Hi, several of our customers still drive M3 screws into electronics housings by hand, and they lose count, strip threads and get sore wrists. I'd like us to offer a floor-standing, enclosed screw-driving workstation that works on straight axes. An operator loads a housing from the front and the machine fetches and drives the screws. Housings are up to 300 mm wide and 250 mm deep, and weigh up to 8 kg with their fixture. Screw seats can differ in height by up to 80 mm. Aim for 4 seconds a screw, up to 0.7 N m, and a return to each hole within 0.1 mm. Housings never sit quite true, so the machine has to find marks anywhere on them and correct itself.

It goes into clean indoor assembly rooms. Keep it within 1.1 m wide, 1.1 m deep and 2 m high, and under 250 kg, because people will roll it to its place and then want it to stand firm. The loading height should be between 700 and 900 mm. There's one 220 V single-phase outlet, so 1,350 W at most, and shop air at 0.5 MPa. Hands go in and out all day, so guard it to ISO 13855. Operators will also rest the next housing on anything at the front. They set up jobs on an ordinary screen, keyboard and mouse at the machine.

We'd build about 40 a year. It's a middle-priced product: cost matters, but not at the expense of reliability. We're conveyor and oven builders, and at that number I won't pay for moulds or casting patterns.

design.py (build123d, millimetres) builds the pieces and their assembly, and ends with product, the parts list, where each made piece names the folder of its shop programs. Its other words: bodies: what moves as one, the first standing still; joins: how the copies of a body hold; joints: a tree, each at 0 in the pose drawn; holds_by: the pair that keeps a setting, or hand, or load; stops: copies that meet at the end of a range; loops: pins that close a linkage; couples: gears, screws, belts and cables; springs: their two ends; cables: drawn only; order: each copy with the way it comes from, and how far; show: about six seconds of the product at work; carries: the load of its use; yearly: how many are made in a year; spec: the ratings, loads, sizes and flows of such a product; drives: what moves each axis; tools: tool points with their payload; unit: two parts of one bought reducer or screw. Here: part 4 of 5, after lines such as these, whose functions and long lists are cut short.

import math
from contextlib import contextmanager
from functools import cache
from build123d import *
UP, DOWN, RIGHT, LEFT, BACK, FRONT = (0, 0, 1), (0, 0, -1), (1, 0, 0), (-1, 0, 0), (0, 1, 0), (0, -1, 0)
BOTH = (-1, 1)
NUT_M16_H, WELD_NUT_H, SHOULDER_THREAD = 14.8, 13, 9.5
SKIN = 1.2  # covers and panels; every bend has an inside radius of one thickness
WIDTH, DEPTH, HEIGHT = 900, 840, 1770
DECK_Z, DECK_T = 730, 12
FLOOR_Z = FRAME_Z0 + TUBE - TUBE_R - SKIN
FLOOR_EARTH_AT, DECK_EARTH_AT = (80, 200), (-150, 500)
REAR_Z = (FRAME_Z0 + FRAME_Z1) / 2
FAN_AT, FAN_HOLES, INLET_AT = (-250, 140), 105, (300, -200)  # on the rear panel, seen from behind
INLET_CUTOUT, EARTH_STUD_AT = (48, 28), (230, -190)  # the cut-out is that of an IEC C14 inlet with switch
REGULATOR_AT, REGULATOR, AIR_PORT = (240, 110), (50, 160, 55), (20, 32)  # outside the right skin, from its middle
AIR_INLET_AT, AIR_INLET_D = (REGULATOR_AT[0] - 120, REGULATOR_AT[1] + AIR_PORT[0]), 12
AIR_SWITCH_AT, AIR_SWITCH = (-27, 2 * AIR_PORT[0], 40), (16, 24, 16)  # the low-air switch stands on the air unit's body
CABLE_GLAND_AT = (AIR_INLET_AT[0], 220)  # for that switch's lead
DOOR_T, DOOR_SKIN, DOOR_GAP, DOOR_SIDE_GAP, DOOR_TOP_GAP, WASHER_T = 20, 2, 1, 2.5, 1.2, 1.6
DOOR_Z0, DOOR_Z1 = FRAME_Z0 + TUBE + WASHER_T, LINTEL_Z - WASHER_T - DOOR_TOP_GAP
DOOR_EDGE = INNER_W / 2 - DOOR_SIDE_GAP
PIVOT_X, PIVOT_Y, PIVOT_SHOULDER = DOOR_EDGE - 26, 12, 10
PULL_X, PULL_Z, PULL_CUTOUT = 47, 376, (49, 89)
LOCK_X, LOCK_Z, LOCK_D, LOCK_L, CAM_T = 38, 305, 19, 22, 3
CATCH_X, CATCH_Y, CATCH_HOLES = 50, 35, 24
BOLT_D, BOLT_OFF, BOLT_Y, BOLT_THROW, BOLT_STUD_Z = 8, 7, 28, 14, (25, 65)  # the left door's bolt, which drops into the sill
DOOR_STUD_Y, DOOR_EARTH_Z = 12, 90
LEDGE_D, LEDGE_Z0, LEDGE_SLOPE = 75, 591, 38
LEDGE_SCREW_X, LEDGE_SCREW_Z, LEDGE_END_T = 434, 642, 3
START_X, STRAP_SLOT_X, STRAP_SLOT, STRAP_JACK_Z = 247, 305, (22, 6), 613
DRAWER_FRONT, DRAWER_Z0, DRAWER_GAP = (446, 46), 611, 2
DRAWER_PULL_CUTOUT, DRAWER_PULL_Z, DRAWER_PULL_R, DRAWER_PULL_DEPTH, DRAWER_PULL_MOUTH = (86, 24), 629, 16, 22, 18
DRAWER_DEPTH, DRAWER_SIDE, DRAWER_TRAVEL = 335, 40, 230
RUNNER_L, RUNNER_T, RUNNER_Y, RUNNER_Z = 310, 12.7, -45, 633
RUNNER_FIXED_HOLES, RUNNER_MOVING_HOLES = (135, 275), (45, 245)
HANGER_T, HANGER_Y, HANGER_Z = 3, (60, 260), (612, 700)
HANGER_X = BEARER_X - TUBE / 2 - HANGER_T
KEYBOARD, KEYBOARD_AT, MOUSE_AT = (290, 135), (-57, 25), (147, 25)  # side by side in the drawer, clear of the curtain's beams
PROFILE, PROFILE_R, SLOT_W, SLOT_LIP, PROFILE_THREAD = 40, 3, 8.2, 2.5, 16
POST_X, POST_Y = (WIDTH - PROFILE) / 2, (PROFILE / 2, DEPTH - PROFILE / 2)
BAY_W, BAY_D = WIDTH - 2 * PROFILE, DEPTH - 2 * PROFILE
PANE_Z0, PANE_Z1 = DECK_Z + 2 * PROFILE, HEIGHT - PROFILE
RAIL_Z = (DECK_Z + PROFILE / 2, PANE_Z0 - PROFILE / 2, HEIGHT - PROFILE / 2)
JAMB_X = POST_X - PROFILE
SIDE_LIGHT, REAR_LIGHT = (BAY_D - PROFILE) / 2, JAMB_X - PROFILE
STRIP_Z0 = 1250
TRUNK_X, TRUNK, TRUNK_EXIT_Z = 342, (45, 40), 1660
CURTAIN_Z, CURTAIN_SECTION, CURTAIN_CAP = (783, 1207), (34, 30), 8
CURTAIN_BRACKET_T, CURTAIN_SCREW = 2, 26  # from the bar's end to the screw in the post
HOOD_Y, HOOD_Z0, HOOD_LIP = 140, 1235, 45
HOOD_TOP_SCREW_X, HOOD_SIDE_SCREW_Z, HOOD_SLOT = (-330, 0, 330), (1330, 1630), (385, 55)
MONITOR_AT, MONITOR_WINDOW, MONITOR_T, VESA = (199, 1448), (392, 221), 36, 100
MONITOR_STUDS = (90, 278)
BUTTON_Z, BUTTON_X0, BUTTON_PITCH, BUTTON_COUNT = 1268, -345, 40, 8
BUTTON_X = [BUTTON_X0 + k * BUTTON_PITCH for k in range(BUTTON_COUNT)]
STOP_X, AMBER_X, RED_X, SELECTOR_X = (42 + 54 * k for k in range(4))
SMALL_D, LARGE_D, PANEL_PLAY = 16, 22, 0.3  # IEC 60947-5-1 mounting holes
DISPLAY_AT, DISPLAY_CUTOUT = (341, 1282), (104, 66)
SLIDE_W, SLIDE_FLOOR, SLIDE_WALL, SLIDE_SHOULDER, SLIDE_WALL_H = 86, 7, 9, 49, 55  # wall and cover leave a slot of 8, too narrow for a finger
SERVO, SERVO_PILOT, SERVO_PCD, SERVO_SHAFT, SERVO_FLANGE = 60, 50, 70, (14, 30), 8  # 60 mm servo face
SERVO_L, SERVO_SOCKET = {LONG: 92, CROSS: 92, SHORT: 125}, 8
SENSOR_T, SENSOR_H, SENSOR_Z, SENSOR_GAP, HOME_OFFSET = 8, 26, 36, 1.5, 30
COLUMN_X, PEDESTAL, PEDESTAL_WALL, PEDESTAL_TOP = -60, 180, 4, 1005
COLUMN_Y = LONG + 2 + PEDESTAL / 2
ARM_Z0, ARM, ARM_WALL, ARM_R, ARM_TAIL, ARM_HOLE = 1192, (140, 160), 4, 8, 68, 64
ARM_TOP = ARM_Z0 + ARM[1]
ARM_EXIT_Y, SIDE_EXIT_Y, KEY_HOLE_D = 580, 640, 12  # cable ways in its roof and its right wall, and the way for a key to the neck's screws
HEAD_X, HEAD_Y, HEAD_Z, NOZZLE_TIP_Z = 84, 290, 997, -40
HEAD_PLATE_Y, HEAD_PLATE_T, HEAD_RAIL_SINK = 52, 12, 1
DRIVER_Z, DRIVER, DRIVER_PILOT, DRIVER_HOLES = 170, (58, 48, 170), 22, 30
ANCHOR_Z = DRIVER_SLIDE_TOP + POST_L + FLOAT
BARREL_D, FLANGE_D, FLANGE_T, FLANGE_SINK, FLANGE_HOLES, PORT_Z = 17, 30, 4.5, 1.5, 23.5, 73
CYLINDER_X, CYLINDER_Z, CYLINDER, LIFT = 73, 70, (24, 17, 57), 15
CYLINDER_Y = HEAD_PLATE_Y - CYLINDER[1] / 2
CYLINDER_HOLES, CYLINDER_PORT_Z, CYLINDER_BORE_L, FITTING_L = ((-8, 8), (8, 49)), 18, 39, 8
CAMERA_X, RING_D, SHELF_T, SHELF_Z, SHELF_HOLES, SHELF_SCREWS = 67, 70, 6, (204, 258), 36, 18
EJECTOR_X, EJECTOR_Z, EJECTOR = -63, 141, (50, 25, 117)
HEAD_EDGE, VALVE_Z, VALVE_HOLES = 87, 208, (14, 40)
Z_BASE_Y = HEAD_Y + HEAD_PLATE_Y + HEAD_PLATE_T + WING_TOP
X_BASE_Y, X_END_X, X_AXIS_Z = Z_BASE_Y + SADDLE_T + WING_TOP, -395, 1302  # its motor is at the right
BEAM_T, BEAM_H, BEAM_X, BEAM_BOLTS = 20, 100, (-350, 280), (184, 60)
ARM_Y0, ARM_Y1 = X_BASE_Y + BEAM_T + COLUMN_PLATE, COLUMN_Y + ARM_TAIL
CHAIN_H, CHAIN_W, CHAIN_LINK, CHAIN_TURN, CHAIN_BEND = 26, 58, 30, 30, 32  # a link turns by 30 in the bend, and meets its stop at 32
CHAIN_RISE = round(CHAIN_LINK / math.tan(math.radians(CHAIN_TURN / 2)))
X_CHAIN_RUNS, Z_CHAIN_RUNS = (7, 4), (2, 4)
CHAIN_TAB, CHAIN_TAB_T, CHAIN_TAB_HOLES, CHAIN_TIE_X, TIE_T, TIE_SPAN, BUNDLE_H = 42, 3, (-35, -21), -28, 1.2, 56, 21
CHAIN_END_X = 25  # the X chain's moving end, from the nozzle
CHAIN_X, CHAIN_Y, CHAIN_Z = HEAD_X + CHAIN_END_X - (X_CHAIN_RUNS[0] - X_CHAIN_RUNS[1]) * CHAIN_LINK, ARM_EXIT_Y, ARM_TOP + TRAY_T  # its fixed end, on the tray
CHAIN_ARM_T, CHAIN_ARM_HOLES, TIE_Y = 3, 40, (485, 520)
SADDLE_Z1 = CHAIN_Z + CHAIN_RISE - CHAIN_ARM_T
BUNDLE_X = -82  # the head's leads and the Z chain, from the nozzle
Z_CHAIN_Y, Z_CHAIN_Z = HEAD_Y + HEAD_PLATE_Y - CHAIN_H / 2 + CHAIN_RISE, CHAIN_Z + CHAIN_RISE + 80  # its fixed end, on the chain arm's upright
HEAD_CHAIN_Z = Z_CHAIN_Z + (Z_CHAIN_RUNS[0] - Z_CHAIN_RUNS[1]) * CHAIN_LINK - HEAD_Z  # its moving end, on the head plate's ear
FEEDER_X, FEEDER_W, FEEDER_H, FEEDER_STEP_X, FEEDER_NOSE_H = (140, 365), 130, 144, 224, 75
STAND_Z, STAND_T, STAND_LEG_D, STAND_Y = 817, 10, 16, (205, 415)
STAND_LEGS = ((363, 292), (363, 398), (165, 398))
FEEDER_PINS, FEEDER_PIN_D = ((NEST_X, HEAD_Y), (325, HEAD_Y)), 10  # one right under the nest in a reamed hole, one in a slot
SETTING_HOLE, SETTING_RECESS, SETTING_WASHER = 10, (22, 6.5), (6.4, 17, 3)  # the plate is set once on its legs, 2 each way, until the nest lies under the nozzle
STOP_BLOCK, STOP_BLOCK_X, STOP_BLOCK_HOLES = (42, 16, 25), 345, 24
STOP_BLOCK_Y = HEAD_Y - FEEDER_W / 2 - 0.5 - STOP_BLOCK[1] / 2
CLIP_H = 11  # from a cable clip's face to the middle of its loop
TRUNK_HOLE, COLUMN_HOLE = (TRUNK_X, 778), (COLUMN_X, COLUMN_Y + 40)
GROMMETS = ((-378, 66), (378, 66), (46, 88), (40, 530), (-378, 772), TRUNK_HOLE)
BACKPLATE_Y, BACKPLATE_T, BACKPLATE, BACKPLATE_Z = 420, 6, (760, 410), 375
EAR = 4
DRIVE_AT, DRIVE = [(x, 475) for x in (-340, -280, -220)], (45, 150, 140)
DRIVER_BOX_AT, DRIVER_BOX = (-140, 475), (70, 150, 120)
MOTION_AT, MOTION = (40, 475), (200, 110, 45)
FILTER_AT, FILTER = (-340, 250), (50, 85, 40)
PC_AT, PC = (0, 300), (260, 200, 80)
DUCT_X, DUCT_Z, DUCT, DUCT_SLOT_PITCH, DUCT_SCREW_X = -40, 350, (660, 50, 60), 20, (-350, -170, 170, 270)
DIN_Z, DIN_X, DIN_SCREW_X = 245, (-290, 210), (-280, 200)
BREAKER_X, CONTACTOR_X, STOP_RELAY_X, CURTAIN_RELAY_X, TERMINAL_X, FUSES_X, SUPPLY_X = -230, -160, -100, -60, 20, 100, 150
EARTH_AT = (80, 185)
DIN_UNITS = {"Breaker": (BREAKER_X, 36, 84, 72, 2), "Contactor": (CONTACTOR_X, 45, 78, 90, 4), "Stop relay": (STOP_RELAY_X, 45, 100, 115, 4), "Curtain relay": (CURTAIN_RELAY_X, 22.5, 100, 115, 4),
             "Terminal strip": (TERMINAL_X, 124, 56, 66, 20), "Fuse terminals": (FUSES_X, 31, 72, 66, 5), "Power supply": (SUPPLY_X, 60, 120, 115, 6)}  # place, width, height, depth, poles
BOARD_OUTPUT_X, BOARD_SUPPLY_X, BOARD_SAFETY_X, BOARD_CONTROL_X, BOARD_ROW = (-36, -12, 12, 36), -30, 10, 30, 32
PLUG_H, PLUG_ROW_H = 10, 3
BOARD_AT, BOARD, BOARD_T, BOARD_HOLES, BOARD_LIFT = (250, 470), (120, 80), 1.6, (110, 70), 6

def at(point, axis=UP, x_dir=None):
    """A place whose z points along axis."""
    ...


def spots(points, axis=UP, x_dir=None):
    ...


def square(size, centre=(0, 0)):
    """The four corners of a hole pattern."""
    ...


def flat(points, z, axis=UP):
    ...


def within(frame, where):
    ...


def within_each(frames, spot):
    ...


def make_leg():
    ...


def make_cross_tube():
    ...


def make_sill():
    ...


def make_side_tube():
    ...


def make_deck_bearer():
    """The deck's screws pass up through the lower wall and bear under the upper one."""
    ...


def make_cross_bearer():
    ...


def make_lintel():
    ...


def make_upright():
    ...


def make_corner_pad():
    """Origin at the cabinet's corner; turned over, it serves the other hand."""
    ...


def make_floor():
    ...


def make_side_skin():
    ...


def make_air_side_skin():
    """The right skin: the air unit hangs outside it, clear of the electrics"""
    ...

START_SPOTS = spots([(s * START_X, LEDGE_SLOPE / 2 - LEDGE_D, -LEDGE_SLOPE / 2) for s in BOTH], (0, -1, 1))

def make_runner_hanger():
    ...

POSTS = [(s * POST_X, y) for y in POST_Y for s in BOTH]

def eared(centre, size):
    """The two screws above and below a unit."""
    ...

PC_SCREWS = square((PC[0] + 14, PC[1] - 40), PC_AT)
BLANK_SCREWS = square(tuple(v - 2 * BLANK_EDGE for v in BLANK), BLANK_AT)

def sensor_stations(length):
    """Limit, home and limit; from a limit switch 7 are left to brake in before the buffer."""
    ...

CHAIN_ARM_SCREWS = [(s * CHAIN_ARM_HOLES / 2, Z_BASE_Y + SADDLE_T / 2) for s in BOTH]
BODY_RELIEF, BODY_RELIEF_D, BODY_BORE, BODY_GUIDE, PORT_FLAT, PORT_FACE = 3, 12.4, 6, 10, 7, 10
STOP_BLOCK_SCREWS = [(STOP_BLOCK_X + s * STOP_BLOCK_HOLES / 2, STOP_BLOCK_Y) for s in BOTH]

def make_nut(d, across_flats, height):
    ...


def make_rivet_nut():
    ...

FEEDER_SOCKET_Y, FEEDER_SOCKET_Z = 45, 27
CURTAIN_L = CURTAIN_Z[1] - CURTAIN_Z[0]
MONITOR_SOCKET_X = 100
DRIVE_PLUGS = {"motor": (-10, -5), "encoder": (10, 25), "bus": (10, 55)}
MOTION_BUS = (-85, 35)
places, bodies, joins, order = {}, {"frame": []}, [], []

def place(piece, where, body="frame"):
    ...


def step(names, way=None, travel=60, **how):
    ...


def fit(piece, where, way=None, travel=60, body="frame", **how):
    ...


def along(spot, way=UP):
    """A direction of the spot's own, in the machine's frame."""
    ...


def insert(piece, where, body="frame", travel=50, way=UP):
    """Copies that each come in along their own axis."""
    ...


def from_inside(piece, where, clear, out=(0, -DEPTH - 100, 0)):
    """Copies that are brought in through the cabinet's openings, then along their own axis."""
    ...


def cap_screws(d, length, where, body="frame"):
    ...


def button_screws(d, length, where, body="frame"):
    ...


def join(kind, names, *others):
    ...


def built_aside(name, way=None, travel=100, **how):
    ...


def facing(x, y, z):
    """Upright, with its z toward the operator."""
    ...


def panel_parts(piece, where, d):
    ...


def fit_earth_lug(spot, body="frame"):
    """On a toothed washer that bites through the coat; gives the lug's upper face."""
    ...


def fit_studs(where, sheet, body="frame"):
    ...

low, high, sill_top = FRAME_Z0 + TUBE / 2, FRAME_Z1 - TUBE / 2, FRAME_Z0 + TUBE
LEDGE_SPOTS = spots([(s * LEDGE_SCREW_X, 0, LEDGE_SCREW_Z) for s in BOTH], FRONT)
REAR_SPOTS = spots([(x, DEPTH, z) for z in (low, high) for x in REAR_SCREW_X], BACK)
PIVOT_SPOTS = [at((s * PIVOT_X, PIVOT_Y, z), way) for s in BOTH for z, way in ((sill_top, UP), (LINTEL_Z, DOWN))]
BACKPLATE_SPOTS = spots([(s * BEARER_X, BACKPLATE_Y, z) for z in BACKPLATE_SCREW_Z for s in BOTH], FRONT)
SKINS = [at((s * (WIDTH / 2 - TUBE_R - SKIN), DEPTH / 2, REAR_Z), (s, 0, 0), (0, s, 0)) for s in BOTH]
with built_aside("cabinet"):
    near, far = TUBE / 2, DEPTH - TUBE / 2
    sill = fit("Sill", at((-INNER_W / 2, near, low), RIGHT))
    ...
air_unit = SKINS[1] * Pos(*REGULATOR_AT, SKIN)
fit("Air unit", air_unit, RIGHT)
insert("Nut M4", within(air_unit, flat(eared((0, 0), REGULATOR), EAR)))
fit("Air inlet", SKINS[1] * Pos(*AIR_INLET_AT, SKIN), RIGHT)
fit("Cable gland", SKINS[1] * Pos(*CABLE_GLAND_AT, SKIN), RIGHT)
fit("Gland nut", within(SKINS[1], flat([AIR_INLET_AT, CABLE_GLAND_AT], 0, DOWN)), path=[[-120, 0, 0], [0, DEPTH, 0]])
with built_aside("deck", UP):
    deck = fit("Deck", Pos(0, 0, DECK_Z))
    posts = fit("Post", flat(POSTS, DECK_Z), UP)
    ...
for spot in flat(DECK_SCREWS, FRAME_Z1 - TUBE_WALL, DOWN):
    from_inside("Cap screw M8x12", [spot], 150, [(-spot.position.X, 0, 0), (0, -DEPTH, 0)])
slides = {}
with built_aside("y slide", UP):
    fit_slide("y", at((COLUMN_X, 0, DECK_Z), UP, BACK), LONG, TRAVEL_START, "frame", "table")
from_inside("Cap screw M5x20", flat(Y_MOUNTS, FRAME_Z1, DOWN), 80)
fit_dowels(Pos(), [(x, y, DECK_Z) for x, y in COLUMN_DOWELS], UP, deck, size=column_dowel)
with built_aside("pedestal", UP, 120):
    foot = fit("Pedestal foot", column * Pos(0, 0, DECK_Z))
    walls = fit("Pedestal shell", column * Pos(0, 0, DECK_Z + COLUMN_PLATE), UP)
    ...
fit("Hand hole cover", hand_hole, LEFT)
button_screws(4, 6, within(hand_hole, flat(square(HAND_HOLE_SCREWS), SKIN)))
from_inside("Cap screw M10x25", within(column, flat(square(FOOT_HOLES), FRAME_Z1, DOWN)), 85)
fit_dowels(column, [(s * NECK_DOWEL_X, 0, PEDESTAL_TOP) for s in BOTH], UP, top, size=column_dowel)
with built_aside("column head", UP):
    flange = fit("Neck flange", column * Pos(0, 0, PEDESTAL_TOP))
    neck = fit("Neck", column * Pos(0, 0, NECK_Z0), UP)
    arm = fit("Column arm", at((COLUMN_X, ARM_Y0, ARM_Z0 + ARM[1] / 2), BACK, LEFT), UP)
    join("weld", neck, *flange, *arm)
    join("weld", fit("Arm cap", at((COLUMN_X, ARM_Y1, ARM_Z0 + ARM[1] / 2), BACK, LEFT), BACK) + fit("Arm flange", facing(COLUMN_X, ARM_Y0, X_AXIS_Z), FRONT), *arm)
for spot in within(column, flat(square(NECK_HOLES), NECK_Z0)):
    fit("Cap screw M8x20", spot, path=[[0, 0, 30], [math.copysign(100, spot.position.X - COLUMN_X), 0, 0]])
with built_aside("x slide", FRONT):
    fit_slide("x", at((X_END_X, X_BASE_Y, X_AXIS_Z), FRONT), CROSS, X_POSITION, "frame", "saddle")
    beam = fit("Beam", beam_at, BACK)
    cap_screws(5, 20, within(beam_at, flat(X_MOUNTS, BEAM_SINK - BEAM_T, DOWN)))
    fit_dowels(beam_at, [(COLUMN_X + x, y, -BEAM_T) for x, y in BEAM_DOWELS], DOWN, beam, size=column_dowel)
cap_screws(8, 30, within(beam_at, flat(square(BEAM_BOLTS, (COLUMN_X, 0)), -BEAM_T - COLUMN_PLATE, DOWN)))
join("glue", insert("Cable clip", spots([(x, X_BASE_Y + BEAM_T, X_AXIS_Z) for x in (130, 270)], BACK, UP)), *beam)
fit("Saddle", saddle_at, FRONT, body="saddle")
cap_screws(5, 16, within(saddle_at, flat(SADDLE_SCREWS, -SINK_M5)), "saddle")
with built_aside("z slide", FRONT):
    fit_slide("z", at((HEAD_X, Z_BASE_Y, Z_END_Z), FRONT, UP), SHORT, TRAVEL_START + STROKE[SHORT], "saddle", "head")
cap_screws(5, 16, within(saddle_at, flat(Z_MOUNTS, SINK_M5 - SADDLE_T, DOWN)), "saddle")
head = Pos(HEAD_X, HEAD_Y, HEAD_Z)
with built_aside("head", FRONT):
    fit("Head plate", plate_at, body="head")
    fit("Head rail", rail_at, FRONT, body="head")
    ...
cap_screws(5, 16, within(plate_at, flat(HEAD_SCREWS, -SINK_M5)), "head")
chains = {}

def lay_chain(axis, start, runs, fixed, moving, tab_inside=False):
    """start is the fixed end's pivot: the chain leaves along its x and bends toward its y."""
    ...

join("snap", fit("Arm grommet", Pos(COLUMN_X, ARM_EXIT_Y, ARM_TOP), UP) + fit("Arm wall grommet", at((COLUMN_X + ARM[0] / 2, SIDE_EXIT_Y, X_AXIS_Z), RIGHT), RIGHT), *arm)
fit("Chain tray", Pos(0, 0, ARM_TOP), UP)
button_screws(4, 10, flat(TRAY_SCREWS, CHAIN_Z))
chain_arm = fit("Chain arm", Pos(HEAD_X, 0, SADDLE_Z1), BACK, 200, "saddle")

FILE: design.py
button_screws(4, 10, flat([(HEAD_X + x, y) for x, y in CHAIN_ARM_SCREWS], SADDLE_Z1 + CHAIN_ARM_T), "saddle")
lay_chain("x", facing(CHAIN_X, CHAIN_Y, CHAIN_Z + CHAIN_H / 2), X_CHAIN_RUNS, "frame", "saddle")
lay_chain("z", at((HEAD_X + BUNDLE_X, Z_CHAIN_Y, Z_CHAIN_Z), RIGHT, UP), Z_CHAIN_RUNS, "saddle", "head", tab_inside=True)
join("tie", fit("Cable tie", flat([(HEAD_X + BUNDLE_X, y) for y in TIE_Y], SADDLE_Z1), body="saddle", in_place="tied"), *chain_arm)

# Screw presenter: it lifts off with its two pins for cleaning
stand_top = STAND_Z + STAND_T
with built_aside("stand plate", FRONT, 250):
    stand = fit("Stand plate", Pos(0, 0, STAND_Z))
    fit("Stop block", Pos(STOP_BLOCK_X, STOP_BLOCK_Y, stand_top), UP)
    cap_screws(4, 20, flat(STOP_BLOCK_SCREWS, STAND_Z, DOWN))
insert("Setting washer", flat(STAND_LEGS, stand_top - SETTING_RECESS[1]), travel=30)
button_screws(6, 16, flat(STAND_LEGS, stand_top - SETTING_RECESS[1] + SETTING_WASHER[2]))
with built_aside("presenter", path=[[0, 0, 40], [0, -400, 0]]):
    presenter = step(place("Presenter", Pos(0, 0, stand_top)) + place("Presenter casing", Pos(0, HEAD_Y, stand_top)))
    insert("Locating pin", flat(FEEDER_PINS, stand_top, DOWN))
    join("rests", fit("Presenter lid", Pos(0, HEAD_Y, stand_top + FEEDER_H), UP), presenter[0])
join("rests", presenter[:1], *stand)

# Backplate, wired on the bench
wall = facing(0, BACKPLATE_Y - BACKPLATE_T, 0)
wall_back = at((0, BACKPLATE_Y, 0), BACK, LEFT)
with built_aside("backplate", FRONT, 560):
    backplate = fit("Backplate", wall)
    standoffs = within(wall, flat(square(BOARD_HOLES, BOARD_AT), -BACKPLATE_T))
    join("press", insert("Standoff", standoffs, way=DOWN), *backplate)  # clinched
    for unit, centres, size in (("Servo drive", DRIVE_AT, DRIVE), ("Screwdriver controller", [DRIVER_BOX_AT], DRIVER_BOX), ("Motion controller", [MOTION_AT], MOTION), ("Mains filter", [FILTER_AT], FILTER)):
        insert(unit, within(wall, flat(centres, 0)))
        cap_screws(4, 10, within(wall, flat([p for c in centres for p in eared(c, size)], EAR)))
    fit("Wiring duct", wall * Pos(DUCT_X, DUCT_Z), FRONT)
    insert("Button screw M4x8", within(wall, flat([(x, DUCT_Z) for x in DUCT_SCREW_X], 2)), travel=80)
    din_rail = fit("DIN rail", wall * Pos(0, DIN_Z), FRONT)
    button_screws(4, 6, within(wall, flat([(x, DIN_Z) for x in DIN_SCREW_X], 1)))
    plate_earth = fit_earth_lug(wall * Pos(*EARTH_AT))
    button_screws(4, 6, [plate_earth])
    for unit, (x, *_) in DIN_UNITS.items():
        join("snap", fit(unit, wall * Pos(x, DIN_Z), FRONT), *din_rail)
    fit("Output board", wall * Pos(*BOARD_AT, BOARD_LIFT), FRONT)
    button_screws(3, 6, within(wall, flat(square(BOARD_HOLES, BOARD_AT), BOARD_LIFT + BOARD_T)))
    fit("Box PC", wall_back * Pos(-PC_AT[0], PC_AT[1]), BACK)
    cap_screws(4, 10, within(wall_back, flat([(-x, z) for x, z in PC_SCREWS], EAR)))
cap_screws(5, 12, within_each(BACKPLATE_SPOTS, Pos(0, 0, BACKPLATE_T)))

# Guard: each wall is built flat, its joining screws loose in the rails' ends, and slid down the posts' slots.
CURTAIN_ENDS = [at((s * POST_X, 0, z), FRONT, (way, 0, 0)) for s in BOTH for z, way in zip(CURTAIN_Z, BOTH)]
CHEEK_SPOTS = [at((s * BAY_W / 2, POST_Y[0], z), (-s, 0, 0)) for z in HOOD_SIDE_SCREW_Z for s in BOTH]
SOFFIT_SPOTS = spots([(x, POST_Y[0], PANE_Z1) for x in HOOD_TOP_SCREW_X], DOWN, BACK)
TRUNK_SPOTS = spots([(TRUNK_X, DEPTH - PROFILE, z) for z in RAIL_Z[1:]], FRONT, UP)
CURTAIN_SPOTS = within_each(CURTAIN_ENDS, Pos(0, CURTAIN_SCREW, 0))
for some in (CURTAIN_SPOTS[::2], CURTAIN_SPOTS[1::2], CHEEK_SPOTS[:2], CHEEK_SPOTS[2:]):
    fit("Slot nut", some, UP, HEIGHT - DECK_Z)


def joining_screws(bar, length, cells=1):
    """Their heads stand clear of the bar's ends by the thickness of a slot's lips."""
    centres = [(0, (k - (cells - 1) / 2) * PROFILE) for k in range(cells)]
    button_screws(8, 16, within(bar, flat(centres, length + SLOT_LIP) + flat(centres, -SLOT_LIP, DOWN)))


def fit_strip(piece, where, rail):
    join("snap", insert(piece, [where], way=BACK), rail)


def fit_wall(kind, label, frame, span, light, jambs=()):
    """frame: on the deck in the wall's middle, x along it and y outward."""
    def rail(z):
        return frame * at((-span / 2, 0, z - DECK_Z), RIGHT)

    def mullion(x):
        with built_aside(f"{label} mullion {x:+.0f}", along(frame, (math.copysign(1, x), 0, 0)), span):
            bar = frame * Pos(x, 0, PANE_Z0 - DECK_Z)
            mullions.extend(fit("Mullion", bar))
            joining_screws(bar, PANE_Z1 - PANE_Z0)

    with built_aside(f"{label} wall", UP, HEIGHT - DECK_Z + 20):
        fit(f"{kind} base rail", rail(DECK_Z + PROFILE))
        mullion(0)
        for s in BOTH:
            with built_aside(f"{label} pane {s:+d}", along(frame, (s, 0, 0)), span / 2 + 20):
                centre = frame * facing(s * (PROFILE + light) / 2, 0, (PANE_Z0 + PANE_Z1) / 2 - DECK_Z)
                fit(f"{kind} pane", centre)
                fit(f"{kind} pane gasket", centre, in_place="wound")  # a strip pushed on round the edge
        for x in jambs:
            mullion(x)
        top_rail = fit(f"{kind} top rail", rail(RAIL_Z[2]), along(frame, RIGHT), span + 20)
        if jambs:
            fit("Slot nut", TRUNK_SPOTS, RIGHT, 120)
        joining_screws(rail(DECK_Z + PROFILE), span, 2)
        joining_screws(rail(RAIL_Z[2]), span)
        fit_strip(f"{'Cross' if jambs else 'Side'} strip", frame * at((span / 2, PROFILE / 2, RAIL_Z[2] - DECK_Z), LEFT, UP), *top_rail)


mullions = []
for s, label in zip(BOTH, ("left", "right")):
    fit_wall("Side", label, Pos(s * POST_X, DEPTH / 2, DECK_Z) * Rot(0, 0, -90 * s), BAY_D, SIDE_LIGHT)
fit_wall("Rear", "rear", Pos(0, POST_Y[1], DECK_Z), BAY_W, REAR_LIGHT, (-JAMB_X, JAMB_X))
with built_aside("front rail", UP):
    bar = at((-BAY_W / 2, POST_Y[0], RAIL_Z[2]), RIGHT)
    front_rail = fit("Front top rail", bar)
    for spot in SOFFIT_SPOTS:
        fit("Slot nut", spot, RIGHT, BAY_W)
    joining_screws(bar, BAY_W)
    fit_strip("Cross strip", at((-BAY_W / 2, 0, RAIL_Z[2]), RIGHT, UP), *front_rail)
for post, (x, y) in zip(posts, POSTS):
    fit_strip("Post strip", Pos(math.copysign(WIDTH / 2, x), y, DECK_Z) * Rot(0, 0, -math.copysign(90, x)), post)
    if y > DEPTH / 2:
        fit_strip("Post strip", Pos(x, DEPTH, DECK_Z), post)
    else:
        fit_strip("Hood strip", Pos(x, 0, STRIP_Z0) * Rot(0, 0, 180), post)
fit("Trunking", Pos(TRUNK_X, DEPTH - PROFILE, DECK_Z), UP, HEIGHT - DECK_Z)
insert("Button screw M5x10", within_each(TRUNK_SPOTS, Pos(0, 0, 2)), travel=60)

# Clips for the leads that run up the posts and under the roof
LOOM_X, LOOM_Y, POST_LEAD_X, MONITOR_LEAD_X = -JAMB_X - 10, HOOD_Y + 70, POST_X - 13.5, MONITOR_AT[0] + MONITOR_SOCKET_X
for post, s in zip(posts, BOTH):
    join("glue", from_inside("Cable clip", spots([(s * POST_LEAD_X, PROFILE, z) for z in (940, 1160)], BACK), 30, [(-60 * s, 0, 0), (0, 0, HEIGHT)]), post)
join("glue", from_inside("Cable clip", spots([(LOOM_X, DEPTH - PROFILE, z) for z in (1000, 1330, 1660)], FRONT), 30, [(60, 0, 0), (0, 0, HEIGHT)]), mullions[3])

# Hood panel with monitor and controls
hood = facing(0, HOOD_Y, 0)
monitor_at = hood * Pos(*MONITOR_AT, -SKIN)
with built_aside("hood", FRONT, 260):
    hood_panel = fit("Hood panel", hood)
    join("press", insert("Clinch nut", within(hood, flat(BLANK_SCREWS, -SKIN, DOWN))), *hood_panel)  # clinched
    fit_studs(within(hood, flat(square(MONITOR_STUDS, MONITOR_AT), 0, DOWN)), hood_panel)
    fit("Blanking plate", hood, FRONT)
    button_screws(4, 6, within(hood, flat(BLANK_SCREWS, SKIN)))
    with built_aside("monitor", BACK):
        step(place("Monitor", monitor_at) + place("Monitor screen", monitor_at))
        fit("Monitor bracket", monitor_at, BACK)
        button_screws(4, 8, within(monitor_at, flat(square(VESA), -MONITOR_T - SKIN, DOWN)))
    insert("Nut M4", within(monitor_at, flat(square(MONITOR_STUDS), -SKIN, DOWN)))
    panel_parts("Green button", within(hood, flat([(x, BUTTON_Z) for x in BUTTON_X[:-1]], 0)), SMALL_D)
    panel_parts("Red button", [hood * Pos(BUTTON_X[-1], BUTTON_Z)], SMALL_D)
    for unit, x in (("Stop button", STOP_X), ("Amber lamp", AMBER_X), ("Red lamp", RED_X), ("Selector", SELECTOR_X)):
        panel_parts(unit, [hood * Pos(x, BUTTON_Z)], LARGE_D)
    join("snap", step(place("Torque display", hood * Pos(*DISPLAY_AT)) + place("Torque display face", hood * Pos(*DISPLAY_AT)), FRONT)[:1], *hood_panel)
button_screws(5, 10, within_each(CHEEK_SPOTS + SOFFIT_SPOTS, Pos(0, 0, SKIN)))
with built_aside("roof", UP):
    roof = fit("Roof", Pos(0, 0, HEIGHT))
    join("glue", insert("Cable clip", flat([(x, y) for x in (LOOM_X, MONITOR_LEAD_X) for y in (300, 600)], HEIGHT, DOWN) + spots([(x, LOOM_Y, HEIGHT) for x in (-250, 0)], DOWN, BACK)), *roof)
button_screws(8, 12, flat(POSTS, HEIGHT + SKIN))

# Light curtain
for k, s in enumerate(BOTH):
    bar = Pos(s * POST_X, -CURTAIN_SECTION[1] / 2, sum(CURTAIN_Z) / 2) * Rot(0, 0, 90 + 90 * s)
    caps = [bar * at((0, 0, way * CURTAIN_L / 2), (0, 0, way)) for way in BOTH]
    with built_aside(f"curtain {k + 1}", FRONT):
        step(place("Curtain bar", bar) + place("Curtain cap", caps))
        insert("Curtain bracket", CURTAIN_ENDS[2 * k:2 * k + 2], way=BACK)
        button_screws(3, 8, [spot for cap in caps for spot in within(cap, flat([(-8, 0), (8, 0)], CURTAIN_BRACKET_T))])
button_screws(5, 10, within_each(CURTAIN_SPOTS, Pos(0, 0, CURTAIN_BRACKET_T)))

# Ledge and drawer
ledge_at = Pos(0, 0, DECK_Z)
with built_aside("ledge", FRONT):
    ledge = fit("Ledge", ledge_at)
    join("weld", fit("Left ledge end", ledge_at, LEFT) + fit("Right ledge end", ledge_at, RIGHT), *ledge)
    panel_parts("Start button", within(ledge_at, START_SPOTS), LARGE_D)
insert("Cap screw M5x12", within_each(LEDGE_SPOTS, Pos(0, 0, LEDGE_END_T)), travel=100)
runners = [at((s * HANGER_X, RUNNER_Y, RUNNER_Z), (-s, 0, 0), BACK) for s in BOTH]
with built_aside("drawer", FRONT, DRAWER_DEPTH + 30):
    drawer = fit("Drawer", Pos(0, -LEDGE_D, DRAWER_Z0), body="drawer")
    join("snap", fit("Drawer pull", facing(0, -LEDGE_D, DRAWER_PULL_Z), FRONT, body="drawer"), *drawer)
    for runner in runners:
        step(place("Runner", runner) + place("Runner bar", runner, "drawer"), along(runner, DOWN))
        button_screws(4, 4, within(runner, flat([(x, 0) for x in RUNNER_MOVING_HOLES], RUNNER_T + SKIN)), "drawer")
    join("rests", fit("Keyboard", Pos(*KEYBOARD_AT, DRAWER_Z0 + SKIN), UP, body="drawer"), *drawer)
    join("rests", fit("Mouse", Pos(*MOUSE_AT, DRAWER_Z0 + SKIN) * Rot(0, 0, -90), UP, body="drawer"), *drawer)
from_inside("Button screw M4x6", [spot for runner in runners for spot in within(runner, flat([(x, 0) for x in RUNNER_FIXED_HOLES], -HANGER_T, DOWN))], 70, (0, DEPTH, 0))

door_earths = []
for s, label, pivots in zip(BOTH, ("left", "right"), (PIVOT_SPOTS[:2], PIVOT_SPOTS[2:])):
    body = f"{label} door"
    catch_at = Pos(s * CATCH_X, CATCH_Y, sill_top)
    fit("Door catch", catch_at, FRONT)
    button_screws(5, 12, within(catch_at, flat([(k * CATCH_HOLES / 2, 0) for k in BOTH], 3)))
    fit("Nylon washer", Pos(s * PIVOT_X, PIVOT_Y, sill_top), UP)
    with built_aside(body, FRONT):
        leaf = fit(f"{label.capitalize()} door", facing(0, 0, DOOR_Z0), body=body)
        join("snap", fit("Door pull", facing(s * PULL_X, 0, PULL_Z) * Rot(0, 0, 90 - 90 * s), FRONT, body=body), *leaf)
        stud = at((s * DOOR_EDGE, DOOR_STUD_Y, DOOR_Z0 + DOOR_EARTH_Z), (-s, 0, 0), (0, -s, 0))
        fit_studs([stud], leaf, body)
        door_earths.append(fit_earth_lug(stud * Pos(0, 0, DOOR_SKIN), body))
        insert("Nut M4", door_earths[-1:], body)
        if s < 0:
            studs, case = spots([(-DOOR_GAP, DOOR_STUD_Y, DOOR_Z0 + z) for z in BOLT_STUD_Z], LEFT), Pos(-DOOR_GAP - DOOR_SKIN, 0, DOOR_Z0)
            fit_studs(studs, leaf, body)
            step(place("Bolt case", case, body) + place("Door bolt", case * Pos(0, 0, BOLT_THROW), "bolt"), path=[[-10, 0, 0], [0, 50, 0]])
            insert("Nut M4", within_each(studs, Pos(0, 0, DOOR_SKIN + 2)), body)
        else:
            lock = facing(LOCK_X, 0, LOCK_Z)
            step(place("Lock barrel", lock, body) + place("Lock plug", lock, "lock"), FRONT)
            fit("Lock nut", lock * at((0, 0, -DOOR_SKIN), DOWN), BACK, body=body)
            fit("Lock cam", lock * Pos(0, 0, -LOCK_L), BACK, body="lock")
            button_screws(4, 8, [lock * at((0, 0, -LOCK_L - CAM_T), DOWN)], "lock")
    fit("Nylon washer", Pos(s * PIVOT_X, PIVOT_Y, DOOR_Z1), FRONT)
    for spot, up in zip(pivots, (430, 55)):
        from_inside("Pivot screw", [spot], 30, [(0, 100, 0), (0, 0, up), (0, DEPTH, 0)])

# Rear panel
rear = at((0, DEPTH + SKIN, REAR_Z), BACK, LEFT)
with built_aside("rear panel", BACK):
    rear_panel = fit("Rear panel", rear)
    fit("Fan", rear * at((*FAN_AT, -SKIN), DOWN), FRONT)
    button_screws(4, 30, within(rear, flat(square(FAN_HOLES, FAN_AT), 0)))
    insert("Nut M4", within(rear, flat(square(FAN_HOLES, FAN_AT), -SKIN - 25, DOWN)))
    join("snap", fit("Mains inlet", rear * Pos(*INLET_AT), BACK), *rear_panel)
    button_screws(4, 8, [rear * Pos(*EARTH_STUD_AT)])
    panel_earth = fit_earth_lug(rear * at((*EARTH_STUD_AT, -SKIN), DOWN))
    insert("Nut M4", [panel_earth])
button_screws(5, 10, within_each(REAR_SPOTS, Pos(0, 0, SKIN)))


# ---------------------------------------------------------------- cables and tubes
#
# Rails
#   220 V AC, 6.2 A: inlet with switch and fuse, 10 A breaker, filter, terminal strip; from there the 24 V supply and the contactor.
#   220 V AC behind the contactor: three servo drives (2.8 A rated, 10 A peak out) and the screwdriver's controller (48 V, 8 A peak out).
#   24 V DC, 10 A supply, 5 A drawn, through five fuse terminals: motion controller, both safety relays, output board, PC, monitor and fan.
#   Earth: from the inlet to the rear panel, the backplate and the strip; from the strip to every 220 V unit, the cabinet, the deck and both doors.
#     Hood, ledge, drawer and presenter carry 24 V only, and the motors are earthed through their power cables.
#   Air, 0.5 MPa: filter-regulator outside the cabinet; one unbroken tube by gland, column and chains to the ejector; a branch to the lift valve and its cylinder.
# Drivers and inputs
#   Y, X and Z motors and encoders: drives 1, 2 and 3, by a 4 x 0.75 power cable and an encoder cable each; EtherCAT from the motion controller.
#   Screwdriver and torque display: the screwdriver's controller.
#   Z brake, ejector valve, lift valve, ring light: outputs 1 to 4 of the output board; the ejector's pressure switch returns through it.
#   Nine limit and home switches, low-air switch, presenter, start buttons, hood buttons, selector, lamps: the motion controller's inputs and outputs.
#   Light curtain: the curtain relay's two channels, for a stop of category 1 (IEC 60204-1). Its instant contacts open the quick-stop inputs of all four drives,
#     which brake at peak torque: from 800 mm/s, X and Y stand after 15 ms and 6 mm. Its delayed contacts open the safe-torque-off inputs and the Z brake's loop 0.1 s later.
#   Stop button: the stop relay's two channels; its instant contacts drop the curtain relay, its delayed ones the contactor after 0.2 s.
#   Without power, each drive's dynamic brake shorts its motor's windings.
#   Limit switches: the same quick stop. Over the front 100 of its stroke, where it is nearest the curtain, Y is held to 250 mm/s and 150 N.
#   Camera (power over Ethernet), monitor, keyboard, mouse: the PC.

cables = []
AIR, GREY_SHEATH, ORANGE_SHEATH, EARTH = "#2f7fd0 plastic", "#77797c plastic", "#d9701e plastic", "#9ab52a plastic"


def cable(d, *legs, finish="black rubber"):
    """A leg is a body and the corners of a run on it, each rounded to 3.3 diameters; between two legs the cable hangs free."""
    through = []
    for body, *corners in legs:
        corners = [Vector(corner) for corner in corners]
        ways = [(b - a).normalized() for a, b in zip(corners, corners[1:])]
        through.append((body, corners[0], ways[0]))
        for corner, before, after in zip(corners[1:], ways, ways[1:]):
            reach = 3.3 * d * math.tan(math.radians(before.get_angle(after)) / 2)
            through += [(body, corner - before * reach, before), (body, corner + after * reach, after)] if reach > 0.1 else []
        through.append((body, corners[-1], ways[-1]))
    cables.append({"d": d, "finish": finish, "through": [[body, [round(v, 2) for v in point], [round(v, 4) for v in way]] for body, point, way in through]})


def fixed(d, *corners, finish="black rubber"):
    cable(d, ("frame", *corners), finish=finish)


def point(frame, x, y, z):
    return tuple((frame * Pos(x, y, z)).position)


PC_TOP = PC_AT[1] + PC[1] / 2 + PLUG_ROW_H
WALL_Y, OVER_Z, BEHIND_Y = BACKPLATE_Y - BACKPLATE_T, 595, 470  # cables cross the backplate's top edge at OVER_Z
duct_lanes = iter([(WALL_Y - 37 + 7 * k, DUCT_Z - 16 + 5.5 * level) for level in range(7) for k in range(4)])
controller_slots = iter(range(MOTION_AT[0] - 84, MOTION_AT[0] + 90, 10))
pc_slots = iter(range(PC_AT[0] - 70, PC_AT[0] + 120, 25))


def din(name, offset):
    """A terminal on top of a unit, as (x, z)."""
    x, _, h, *_ = DIN_UNITS[name]
    return x + offset, DIN_Z + h / 2


def underside(centre, size, offset=0):
    return centre[0] + offset, centre[1] - size[1] / 2 - PLUG_ROW_H


def ducted(start, end):
    """From one (x, z) through the duct's slots to another."""
    y, z = next(duct_lanes)
    return [(start[0], y, start[1]), (start[0], y, z), (end[0], y, z), (end[0], y, end[1])]


def over_the_top(terminal, x):
    """From a terminal through the duct, up at x, and back over the backplate."""
    return [*ducted(terminal, (x, OVER_Z)), (x, BEHIND_Y, OVER_Z)]


def from_controller():
    x, y = next(controller_slots), WALL_Y - 28
    return [(x, y, MOTION_AT[1] + MOTION[1] / 2 + PLUG_ROW_H), (x, y, OVER_Z)]


def from_controller_back():
    start = from_controller()
    return [*start, (start[0][0], BEHIND_Y, OVER_Z)]


def from_pc(level=OVER_Z):
    x = next(pc_slots)
    return [(x, BEHIND_Y, PC_TOP), (x, BEHIND_Y, level)]


def from_plug(centre, size, plug, reach=30):
    x, y, z = centre[0] + plug[0], WALL_Y - size[2] - PLUG_H, centre[1] + plug[1]
    return [(x, y, z), (x, y - reach, z)]


def from_drive(centre, size, plug):
    start = from_plug(centre, size, DRIVE_PLUGS[plug], 45)
    x, y, _ = start[1]
    return [*start, (x, y, OVER_Z), (x, BEHIND_Y, OVER_Z)]


def from_board(output):
    x, y, aside = BOARD_AT[0] + BOARD_OUTPUT_X[output], WALL_Y - BOARD_LIFT - 6, BOARD_AT[0] - 50 + 6 * output
    return [(x, y, BOARD_AT[1] + BOARD_ROW + 4), (x, y, OVER_Z - 70), (aside, y, OVER_Z - 25), (aside, y, OVER_Z), (aside, BEHIND_Y, OVER_Z)]


def below(name, offset):
    """From a terminal under a unit down to the floor."""
    x, top = din(name, offset)
    return [(x, WALL_Y - 30, 2 * DIN_Z - top), (x, WALL_Y - 30, FLOOR_Z + 4)]


def to_board(start, x):
    x, y, edge = BOARD_AT[0] + x, WALL_Y - BOARD_LIFT - 6, BOARD_AT[1] - BOARD_ROW - 4
    return [*ducted(start, (x, edge - 45)), (x, y, edge - 15), (x, y, edge)]


def from_lug(lug):
    return [point(lug, 0, y, 1.5) for y in (14, 26)]


def slack(x, z):
    """A loop on the floor, so that the rear panel can be drawn off with its leads on."""
    return [(0.4 * x, 690, z), (0.55 * x, 560, z)]


# Mains
inlet_x, inlet_y, inlet_z, breaker_y = -INLET_AT[0], DEPTH + SKIN - 30, REAR_Z + INLET_AT[1], WALL_Y - 30
filter_top = FILTER_AT[1] + FILTER[1] / 2
powered = [underside(centre, size) for centre, size in (*[(c, DRIVE) for c in DRIVE_AT], (DRIVER_BOX_AT, DRIVER_BOX))]
fixed(7, (inlet_x, inlet_y, inlet_z), (inlet_x, 750, inlet_z), *slack(inlet_x, 175), (-398, 520, 175), (-398, breaker_y, 175), (BREAKER_X, breaker_y, 175), below("Breaker", 0)[0])
for start, end in ((din("Breaker", -10), (FILTER_AT[0], filter_top)), ((FILTER_AT[0], filter_top), din("Terminal strip", -60)), (din("Terminal strip", -40), din("Contactor", 20)),
                   (din("Terminal strip", -20), din("Power supply", 10)), *[(din("Contactor", -20), unit) for unit in powered]):
    fixed(6, *ducted(start, end))

# Earth
plate_lug, panel_lug, floor_lug, deck_lug = map(from_lug, (plate_earth, panel_earth, floor_earth, deck_earth))
fixed(3, (inlet_x + 14, inlet_y, inlet_z), (inlet_x + 14, 790, inlet_z), (inlet_x + 40, 790, panel_lug[1][2]), *reversed(panel_lug), finish=EARTH)
fixed(3, *panel_lug, *slack(inlet_x, 185), (-405, 520, 185), (-405, breaker_y - 10, 185), (EARTH_AT[0] - 30, breaker_y - 10, 185), (EARTH_AT[0] - 20, breaker_y, plate_lug[1][2]), *reversed(plate_lug), finish=EARTH)
fixed(3, plate_lug[0], point(plate_earth, 0, 19, 1.5), (EARTH_AT[0], WALL_Y - 12, below("Terminal strip", 0)[0][2]), finish=EARTH)
fixed(3, *below("Terminal strip", 20), (FLOOR_EARTH_AT[0], 280, floor_lug[1][2]), *reversed(floor_lug), finish=EARTH)
fixed(3, *ducted(din("Terminal strip", 60), (DECK_EARTH_AT[0] - 30, OVER_Z)), (DECK_EARTH_AT[0], 440, deck_lug[1][2]), *reversed(deck_lug), finish=EARTH)
for s, label, lug in zip(BOTH, ("left door", "right door"), door_earths):
    cable(3, ("frame", *below("Terminal strip", 10 * s), (s * 300, 110, FLOOR_Z + 4), (s * 300, 70, 220)), (label, point(lug, -s * 22, 45, 14), point(lug, 0, 45, 1.5), from_lug(lug)[0]), finish=EARTH)

# 24 V and the stop circuit
fuses, BLUE_SHEATH = din("Fuse terminals", 0), "#2a4f9e plastic"
for corners in (to_board(fuses, BOARD_SUPPLY_X), to_board(din("Curtain relay", 0), BOARD_SAFETY_X), to_board(underside(MOTION_AT, MOTION, 80), BOARD_CONTROL_X)):
    fixed(4, *corners, finish=BLUE_SHEATH)
for start, end in ((din("Power supply", -10), fuses), (fuses, underside(MOTION_AT, MOTION, -40)), (fuses, din("Stop relay", 20)), (din("Stop relay", -20), din("Contactor", 0)),
                   (din("Stop relay", 0), din("Curtain relay", 0)), (din("Curtain relay", 0), underside(MOTION_AT, MOTION, -60)), *[(din("Curtain relay", 0), unit) for unit in powered]):
    fixed(4, *ducted(start, end), finish=BLUE_SHEATH)
fixed(4, *over_the_top(fuses, 160), (PC_AT[0] + 120, BEHIND_Y, OVER_Z), (PC_AT[0] + 120, BEHIND_Y, PC_TOP))
fan_x, fan_y, fan_z = -FAN_AT[0], DEPTH - 12, REAR_Z + FAN_AT[1]
fixed(3, *over_the_top(fuses, 180), (180, 560, OVER_Z), (20, 680, 420), (140, fan_y, fan_z), (fan_x - 60, fan_y, fan_z))

# Bus
units = [(MOTION_AT, MOTION, MOTION_BUS), (DRIVER_BOX_AT, DRIVER_BOX, DRIVE_PLUGS["bus"]), *[(c, DRIVE, DRIVE_PLUGS["bus"]) for c in reversed(DRIVE_AT)]]
for (centre, size, (x, z)), (next_centre, next_size, (next_x, next_z)) in zip(units, units[1:]):
    fixed(5, *from_plug(centre, size, (x, z - 4), DRIVE[2] + 20 - size[2]), *reversed(from_plug(next_centre, next_size, (next_x, next_z + 4), DRIVE[2] + 20 - next_size[2])), finish="#3f9a55 plastic")
start = from_pc()
fixed(5, *start, *reversed(from_controller()), finish="#3f9a55 plastic")


def under_column(row, lane):
    """Up through the deck inside the pedestal; row and lane are the cable's place in the bundle."""
    x, y, z = COLUMN_X + row, COLUMN_HOLE[1] + lane, OVER_Z + 35 - lane
    return [(x, y - 70, z), (x, y, z), (x, y, DECK_Z + 130)]


def up_column(row, lane):
    x = COLUMN_X + row
    return [*under_column(row, lane), (x, COLUMN_Y + lane, PEDESTAL_TOP - 50), (x, COLUMN_Y + lane, ARM_Z0 + 20)]


def out_of_arm(lane, y, z, reach):
    """Up the column and out through the arm's right wall; y and z are the cable's place in the grommet."""
    return [*up_column(20, lane), *[(COLUMN_X + x, SIDE_EXIT_Y + y, X_AXIS_Z + z) for x in (20, ARM[0] / 2 + reach)]]


def to_motor(axis, plug, reach, aside=0):
    """The last run to a motor's power plug (0) or encoder plug (1)."""
    slide = slides[axis]
    return [point(slide["motor"], aside, SERVO / 2 + SERVO_SOCKET + out, SERVO_L[slide["length"]] - (36, 11)[plug]) for out in (reach, 0)]


def sensor_leads(axis):
    frame, length = slides[axis]["frame"], slides[axis]["length"]
    return [point(frame, x, -SLIDE_W / 2 - SENSOR_T + 2, SENSOR_Z - SENSOR_H / 2) for x in sensor_stations(length)]


MOTOR_CABLES = (("motor", 7, ORANGE_SHEATH), ("encoder", 6, "#3f9a55 plastic"))

# Y and X motors and their switches
for k, (plug, d, finish) in enumerate(MOTOR_CABLES):
    rise = under_column(-23, 4 - 8 * k)
    fixed(d, *from_drive(DRIVE_AT[0], DRIVE, plug), *rise[:2], (*rise[1][:2], DECK_Z + 125 - 12 * k), *to_motor("y", k, 45 - 12 * k), finish=finish)
    level = 3.7 - 7.4 * k
    way, (x, y, z) = out_of_arm(4 + 8 * k, 4, level, 70), to_motor("x", k, 0)[1]
    fixed(d, *from_drive(DRIVE_AT[1], DRIVE, plug), *way, *[(along_beam, X_BASE_Y + BEAM_T + CLIP_H, z + level) for along_beam in (way[-1][0], x)], (x, y, z + level), finish=finish)
for k, (x, y, z) in enumerate(sensor_leads("y")):
    (gx, gy), run = GROMMETS[3], DECK_Z + 1.6
    hole, x = gy + 4 - 4 * k, x - 4.2 + 3.1 * k
    fixed(3, *from_controller_back(), (gx - 5, hole, OVER_Z + 30), (gx - 5, hole, DECK_Z + 14), (gx - 28, hole - 16, run), (x, hole - 40, run), (x, y, run), (x, y, z), finish=GREY_SHEATH)
for k, (x, y, z) in enumerate(sensor_leads("x")):
    way, run, under = out_of_arm(-12 + 4 * k, -5, 4 * k - 4, 50 + 4 * k), X_AXIS_Z - BEAM_H / 2 - 2, X_BASE_Y + 14 - 4 * k
    fixed(3, *from_controller_back(), *way, (way[-1][0], ARM_Y0 + 20, run), (way[-1][0], under, run), (x, under, run), (x, y + 12, run), (x, y + 4, z), (x, y, z))

# Through the X chain, six side by side in two layers: the Z axis's leads inside the bend, the head's outside
LANES, LAYER = range(-20, 21, 8), 3.5


def through_chain(axis, lane, layer):
    return [(f"{axis} link {k}", point(link, 12, layer, -lane), point(link, CHAIN_LINK - 12, layer, -lane)) for k, link in enumerate(chains[axis]["links"], 1)]


def to_chain_arm(source, lane, layer, x, onward):
    """The legs from the cabinet to the saddle; on the chain arm the cable turns forward at x, and onward gives its corners from there."""
    y, low, high = CHAIN_Y + lane, CHAIN_Z + CHAIN_H / 2 + layer, CHAIN_Z + CHAIN_RISE + CHAIN_H / 2 - layer
    return [("frame", *source, *up_column(-layer, lane), (COLUMN_X - layer, y, ARM_TOP - 50), (COLUMN_X - layer, y, low), (CHAIN_X - 15, y, low)), *through_chain("x", lane, layer),
            ("saddle", (HEAD_X + CHAIN_END_X - 20, y, high), (HEAD_X + x, y, high), *onward(HEAD_X + x, high))]


def to_z_motor(plug, aside=0):
    return lambda x, high: [(x, Z_BASE_Y + 75 + 15 * plug, high), *to_motor("z", plug, 45 + 15 * plug, aside)]


def to_z_switch(k):
    x, y, z = sensor_leads("z")[k]
    aside, rear = x + 28 - 4 * k, Z_BASE_Y + 33 - 4 * k
    return lambda start, high: [(start, rear, high), (aside, rear, high), (aside, Z_BASE_Y - 4, high), (aside, Z_BASE_Y - 4, z), (x, Z_BASE_Y - 4, z), (x, y, z)]


z_leads = [*[(3, from_controller_back(), to_z_switch(k), "black rubber") for k in range(3)], (4, from_board(0), to_z_motor(0, -6), GREY_SHEATH),
           *[(d, from_drive(DRIVE_AT[2], DRIVE, plug), to_z_motor(k, 2), finish) for k, (plug, d, finish) in enumerate(MOTOR_CABLES)]]
for lane, x, (d, source, onward, finish) in zip(LANES, (-22, -26, -30, -35, -42, -49), z_leads):
    cable(d, *to_chain_arm(source, lane, LAYER, x, onward), finish=finish)

# On through the Z chain to the head
head_lanes = iter(LANES)


def head_run(*corners, body="head"):
    return body, *[point(head, *corner) for corner in corners]


def to_head(d, source, turn_z, corners, *more, finish="black rubber"):
    """The lead comes down out of the chain as far as turn_z; the corners are on the head, from its origin."""
    lane = next(head_lanes)
    x, y = BUNDLE_X - lane, HEAD_PLATE_Y - CHAIN_H / 2
    cable(d, *to_chain_arm(source, lane, -LAYER, x, lambda start, high: [(start, Z_CHAIN_Y, high), (start, Z_CHAIN_Y, Z_CHAIN_Z - 15)]), *through_chain("z", lane, 0),
          head_run((x, y, HEAD_CHAIN_Z - 15), (x, y, turn_z), *corners), *more, finish=finish)

tab_end, valve_x, ejector_y, ejector_top = HEAD_CHAIN_Z - CHAIN_TAB, HEAD_EDGE + 9, HEAD_PLATE_Y - EJECTOR[1] / 2, EJECTOR_Z + EJECTOR[2] + FITTING_L
camera_top, driver_top, light_z, plug_y = SHELF_Z[1] + SHELF_T + 39, DRIVER_Z + DRIVER[2] + 16, SHELF_Z[0] - 8, HEAD_PLATE_Y - EJECTOR[1] - 11
to_head(4, from_board(2), tab_end - 14, [(valve_x, HEAD_PLATE_Y, tab_end - 14), (valve_x, HEAD_PLATE_Y, VALVE_Z + 66 + FITTING_L)])
to_head(6, from_pc(), tab_end - 22, [(CAMERA_X + 8, 0, tab_end - 22), (CAMERA_X + 8, 0, camera_top)])
to_head(4, from_board(3), tab_end - 30, [(CAMERA_X, -52, tab_end - 30), (CAMERA_X, -52, light_z), (CAMERA_X, -RING_D / 2, light_z)])
to_head(7, from_drive(DRIVER_BOX_AT, DRIVER_BOX, "motor"), tab_end, [], head_run((-28, 13, driver_top + 30), (0, 0, driver_top + 30), (0, 0, driver_top), body="driver"))  # a free bow takes up the float
to_head(5, from_board(1), tab_end - 50, [(EJECTOR_X, plug_y, ejector_top + 50), (EJECTOR_X, plug_y, EJECTOR_Z + 108)])

# Air
air_port, gland = REGULATOR[0] / 2 + 10 + PLUG_ROW_H, SKINS[1] * Pos(*AIR_INLET_AT, SKIN)
air_source = [*[point(air_unit, -air_port - run, *AIR_PORT) for run in (0, 15)], point(gland, 35, 0, 46), point(gland, 0, 0, 46), point(gland, 0, 0, -110), (200, gland.position.Y, OVER_Z + 15)]
to_head(6, air_source, tab_end - 80, [(EJECTOR_X - 12, ejector_y, ejector_top + 40), (EJECTOR_X - 12, ejector_y, ejector_top)], finish=AIR)
port_x, port_z, over_anchor = CYLINDER_X + CYLINDER[0] / 2 + FITTING_L, CYLINDER_Z + CYLINDER_PORT_Z, ANCHOR_Z + 42
cable(4, head_run((EJECTOR_X + 12, ejector_y, ejector_top), (EJECTOR_X + 12, ejector_y, over_anchor), (HEAD_EDGE + 34, ejector_y, over_anchor), (HEAD_EDGE + 43, HEAD_PLATE_Y, VALVE_Z + 52),
                  (HEAD_EDGE + 18 + FITTING_L, HEAD_PLATE_Y, VALVE_Z + 52)), finish=AIR)
cable(4, head_run((valve_x, HEAD_PLATE_Y, VALVE_Z - FITTING_L), (valve_x, HEAD_PLATE_Y, 160), (port_x + 16, CYLINDER_Y, 120), (port_x + 16, CYLINDER_Y, port_z), (port_x, CYLINDER_Y, port_z)), finish="white plastic")
cable(4, head_run((EJECTOR_X + 12, ejector_y, EJECTOR_Z - FITTING_L), (EJECTOR_X + 12, ejector_y, EJECTOR_Z - 14)), head_run((-PORT_FLAT - 22, 0, PORT_Z), (-PORT_FLAT - 15, 0, PORT_Z), body="nozzle"), finish="white plastic")

# Presenter: its lead lies in a loop on the deck
(gx, gy), lying, socket_y, socket_z = GROMMETS[3], DECK_Z + 3.2, HEAD_Y + FEEDER_SOCKET_Y, stand_top + FEEDER_SOCKET_Z
fixed(6, *from_controller_back(), (gx + 4, gy, OVER_Z + 30), (gx + 4, gy, DECK_Z + 45), (gx - 10, gy - 70, DECK_Z + 30), (gx - 5, gy - 130, lying), (gx + 30, 310, lying), (140, 256, lying), (220, 250, lying), (300, 276, lying),
      (335, 325, lying), (FEEDER_X[1] + 28, socket_y, lying), (FEEDER_X[1] + 28, socket_y, socket_z), (FEEDER_X[1] + 4, socket_y, socket_z))

# Start buttons, light curtain, and the two looms behind the front posts
CONTACT_Y = HOOD_Y + 36
for s, spot, (gx, gy) in zip(BOTH, within(ledge_at, START_SPOTS), GROMMETS):
    start = from_controller()
    fixed(4, *start, (start[0][0], 310, OVER_Z), (s * START_X, 300, DECK_Z - 75), point(spot, 0, 0, -79), point(spot, 0, 0, -36))
    (_, y, z), *inside = ducted((0, 0), din("Curtain relay", 0))[1:]
    entry = [(230, 300, z), (230, y, z)] if s > 0 else [(-395, y, z)]
    fixed(5, (s * POST_X, -CURTAIN_SECTION[1] / 2, CURTAIN_Z[0]), (s * POST_X, -CURTAIN_SECTION[1] / 2, DECK_Z + 4), (gx + s * 16, -12, DECK_Z + 4), (gx - s * 5, gy - 35, DECK_Z + 16), (gx - s * 5, gy - 4, DECK_Z + 20),
          (gx - s * 5, gy - 4, z), *entry, *inside)


def behind_post(s):
    gx, gy = s * GROMMETS[1][0] + s * 3, GROMMETS[1][1] + 2
    return [(gx, 330, OVER_Z + 40), (gx, gy, OVER_Z + 40), (gx, gy, DECK_Z + 25), (s * (POST_X - 28), PROFILE + 14, PANE_Z0 + 10), (s * POST_LEAD_X, PROFILE + CLIP_H, PANE_Z0 + 90)]


start, breakout = from_controller(), (BUTTON_X0 - 25, CONTACT_Y + 34, BUTTON_Z)
fixed(10, start[0], (*start[0][:2], OVER_Z + 40), *behind_post(-1), (-POST_LEAD_X, PROFILE + CLIP_H, HOOD_Z0 - 14), (45 - POST_X, HOOD_Y, HOOD_Z0 - 9), (45 - POST_X, breakout[1] + 5, HOOD_Z0 - 9), breakout)
for k, x in enumerate(BUTTON_X):
    fixed(2.5, breakout, (breakout[0] + 10, breakout[1], BUTTON_Z + k - 3.5), (x, breakout[1], BUTTON_Z), (x, CONTACT_Y, BUTTON_Z))
start = from_plug(DRIVER_BOX_AT, DRIVER_BOX, DRIVE_PLUGS["encoder"], 35)
fixed(9, *start, (start[1][0], start[1][1], OVER_Z - 25), (start[1][0] + 60, 330, OVER_Z + 40), *behind_post(1), (POST_LEAD_X, PROFILE + CLIP_H, DISPLAY_AT[1]), (POST_LEAD_X, HOOD_Y + 90, DISPLAY_AT[1]),
      (DISPLAY_AT[0], HOOD_Y + 90, DISPLAY_AT[1]), (DISPLAY_AT[0], HOOD_Y + 50, DISPLAY_AT[1]))

# Stop button, lamps and selector: a loom up the left rear mullion and along under the roof
stop_x, stop_z = din("Stop relay", 20)
sources = [[(stop_x, WALL_Y - 46, stop_z), (stop_x, WALL_Y - 46, OVER_Z), (stop_x, BEHIND_Y, OVER_Z)], *[from_controller_back() for _ in range(3)]]
for source, x, (dx, dy) in zip(sources, (STOP_X, AMBER_X, RED_X, SELECTOR_X), square(7)):
    gx, gy, side, rear, top, y = GROMMETS[4][0] + dx, GROMMETS[4][1] + dy, LOOM_X + dx, DEPTH - PROFILE - CLIP_H + dy, HEIGHT - CLIP_H + dy, LOOM_Y + dx
    fixed(6.5, *source, (gx, gy, OVER_Z + 20), (gx, gy, DECK_Z + 30), (side, rear, DECK_Z + 190), (side, rear, top), (side, y, top), (x, y, top), (x, y, BUTTON_Z), (x, CONTACT_Y, BUTTON_Z))

# Monitor, by the trunking
for d, s, source in ((7, -1, from_pc(OVER_Z + 20)), (4, 1, over_the_top(fuses, 180))):
    x, y, z, run, top, socket = TRUNK_X + 5 * s, TRUNK_HOLE[1], TRUNK_EXIT_Z, MONITOR_LEAD_X + 3.5 * s, HEIGHT - CLIP_H, MONITOR_LEAD_X + 12 * s
    fixed(d, *source, (x, y, OVER_Z + 20), (x, y, z), (x, y - 60, z), (run, y - 90, top), (run, LOOM_Y, top), (socket, LOOM_Y, MONITOR_AT[1]),
          (socket, HOOD_Y + SKIN + MONITOR_T + PLUG_ROW_H, MONITOR_AT[1]))

# Keyboard and mouse
start, level = from_pc(DRAWER_Z0 + 32), DRAWER_Z0 + 32
cable(3, ("frame", *start, (start[0][0], 330, level), (-150, 330, level)), ("drawer", (-150, 270, level), (-150, 200, level), (0, 130, DRAWER_Z0 + 9), (0, 92.5, DRAWER_Z0 + 9)))
start, level = from_pc(DRAWER_Z0 + 38), DRAWER_Z0 + 38
cable(3, ("frame", *start, (start[0][0], 335, level), (120, 335, level), (120, 310, level)),
      ("drawer", (120, 270, level), (120, 200, level), (MOUSE_AT[0], MOUSE_AT[1] + 90, DRAWER_Z0 + 8), (MOUSE_AT[0], MOUSE_AT[1] + 50, DRAWER_Z0 + 8)))

# Low-air switch
(x, y, z), entry, end = AIR_SWITCH_AT, SKINS[1] * Pos(*CABLE_GLAND_AT, SKIN), from_controller()[0]
fixed(4, point(air_unit, x, y + AIR_SWITCH[1], z), point(air_unit, x, CABLE_GLAND_AT[1] - REGULATOR_AT[1], z), point(entry, 0, 0, z),
      (end[0], entry.position.Y, entry.position.Z), (*end[:2], entry.position.Z), end, finish=GREY_SHEATH)


def copies(name, piece):
    return [spot * piece for spot in places[name]]


if __name__ == "__main__":
    assembly = Compound(children=[
        *copies("Sill", make_sill()),  # Sill
        *copies("Leg", make_leg()),  # Leg
        *copies("Side tube", make_side_tube()),  # Side tube
        *copies("Cross tube", make_cross_tube()),  # Cross tube
        *copies("Lintel", make_lintel()),  # Lintel
        *copies("Floor", make_floor()),  # Floor
        *copies("Upright", make_upright()),  # Upright
        *copies("Deck bearer", make_deck_bearer()),  # Deck bearer
        *copies("Cross bearer", make_cross_bearer()),  # Cross bearer
        *copies("Side skin", make_side_skin()),  # Side skin
        *copies("Air side skin", make_air_side_skin()),  # Air side skin
        *copies("Runner hanger", make_runner_hanger()),  # Runner hanger
        *copies("Corner pad", make_corner_pad()),  # Corner pad
        *copies("Weld nut M16", make_nut(16, 24, WELD_NUT_H)),  # Weld nut M16
        *copies("Rivet nut", make_rivet_nut()),  # Rivet nut
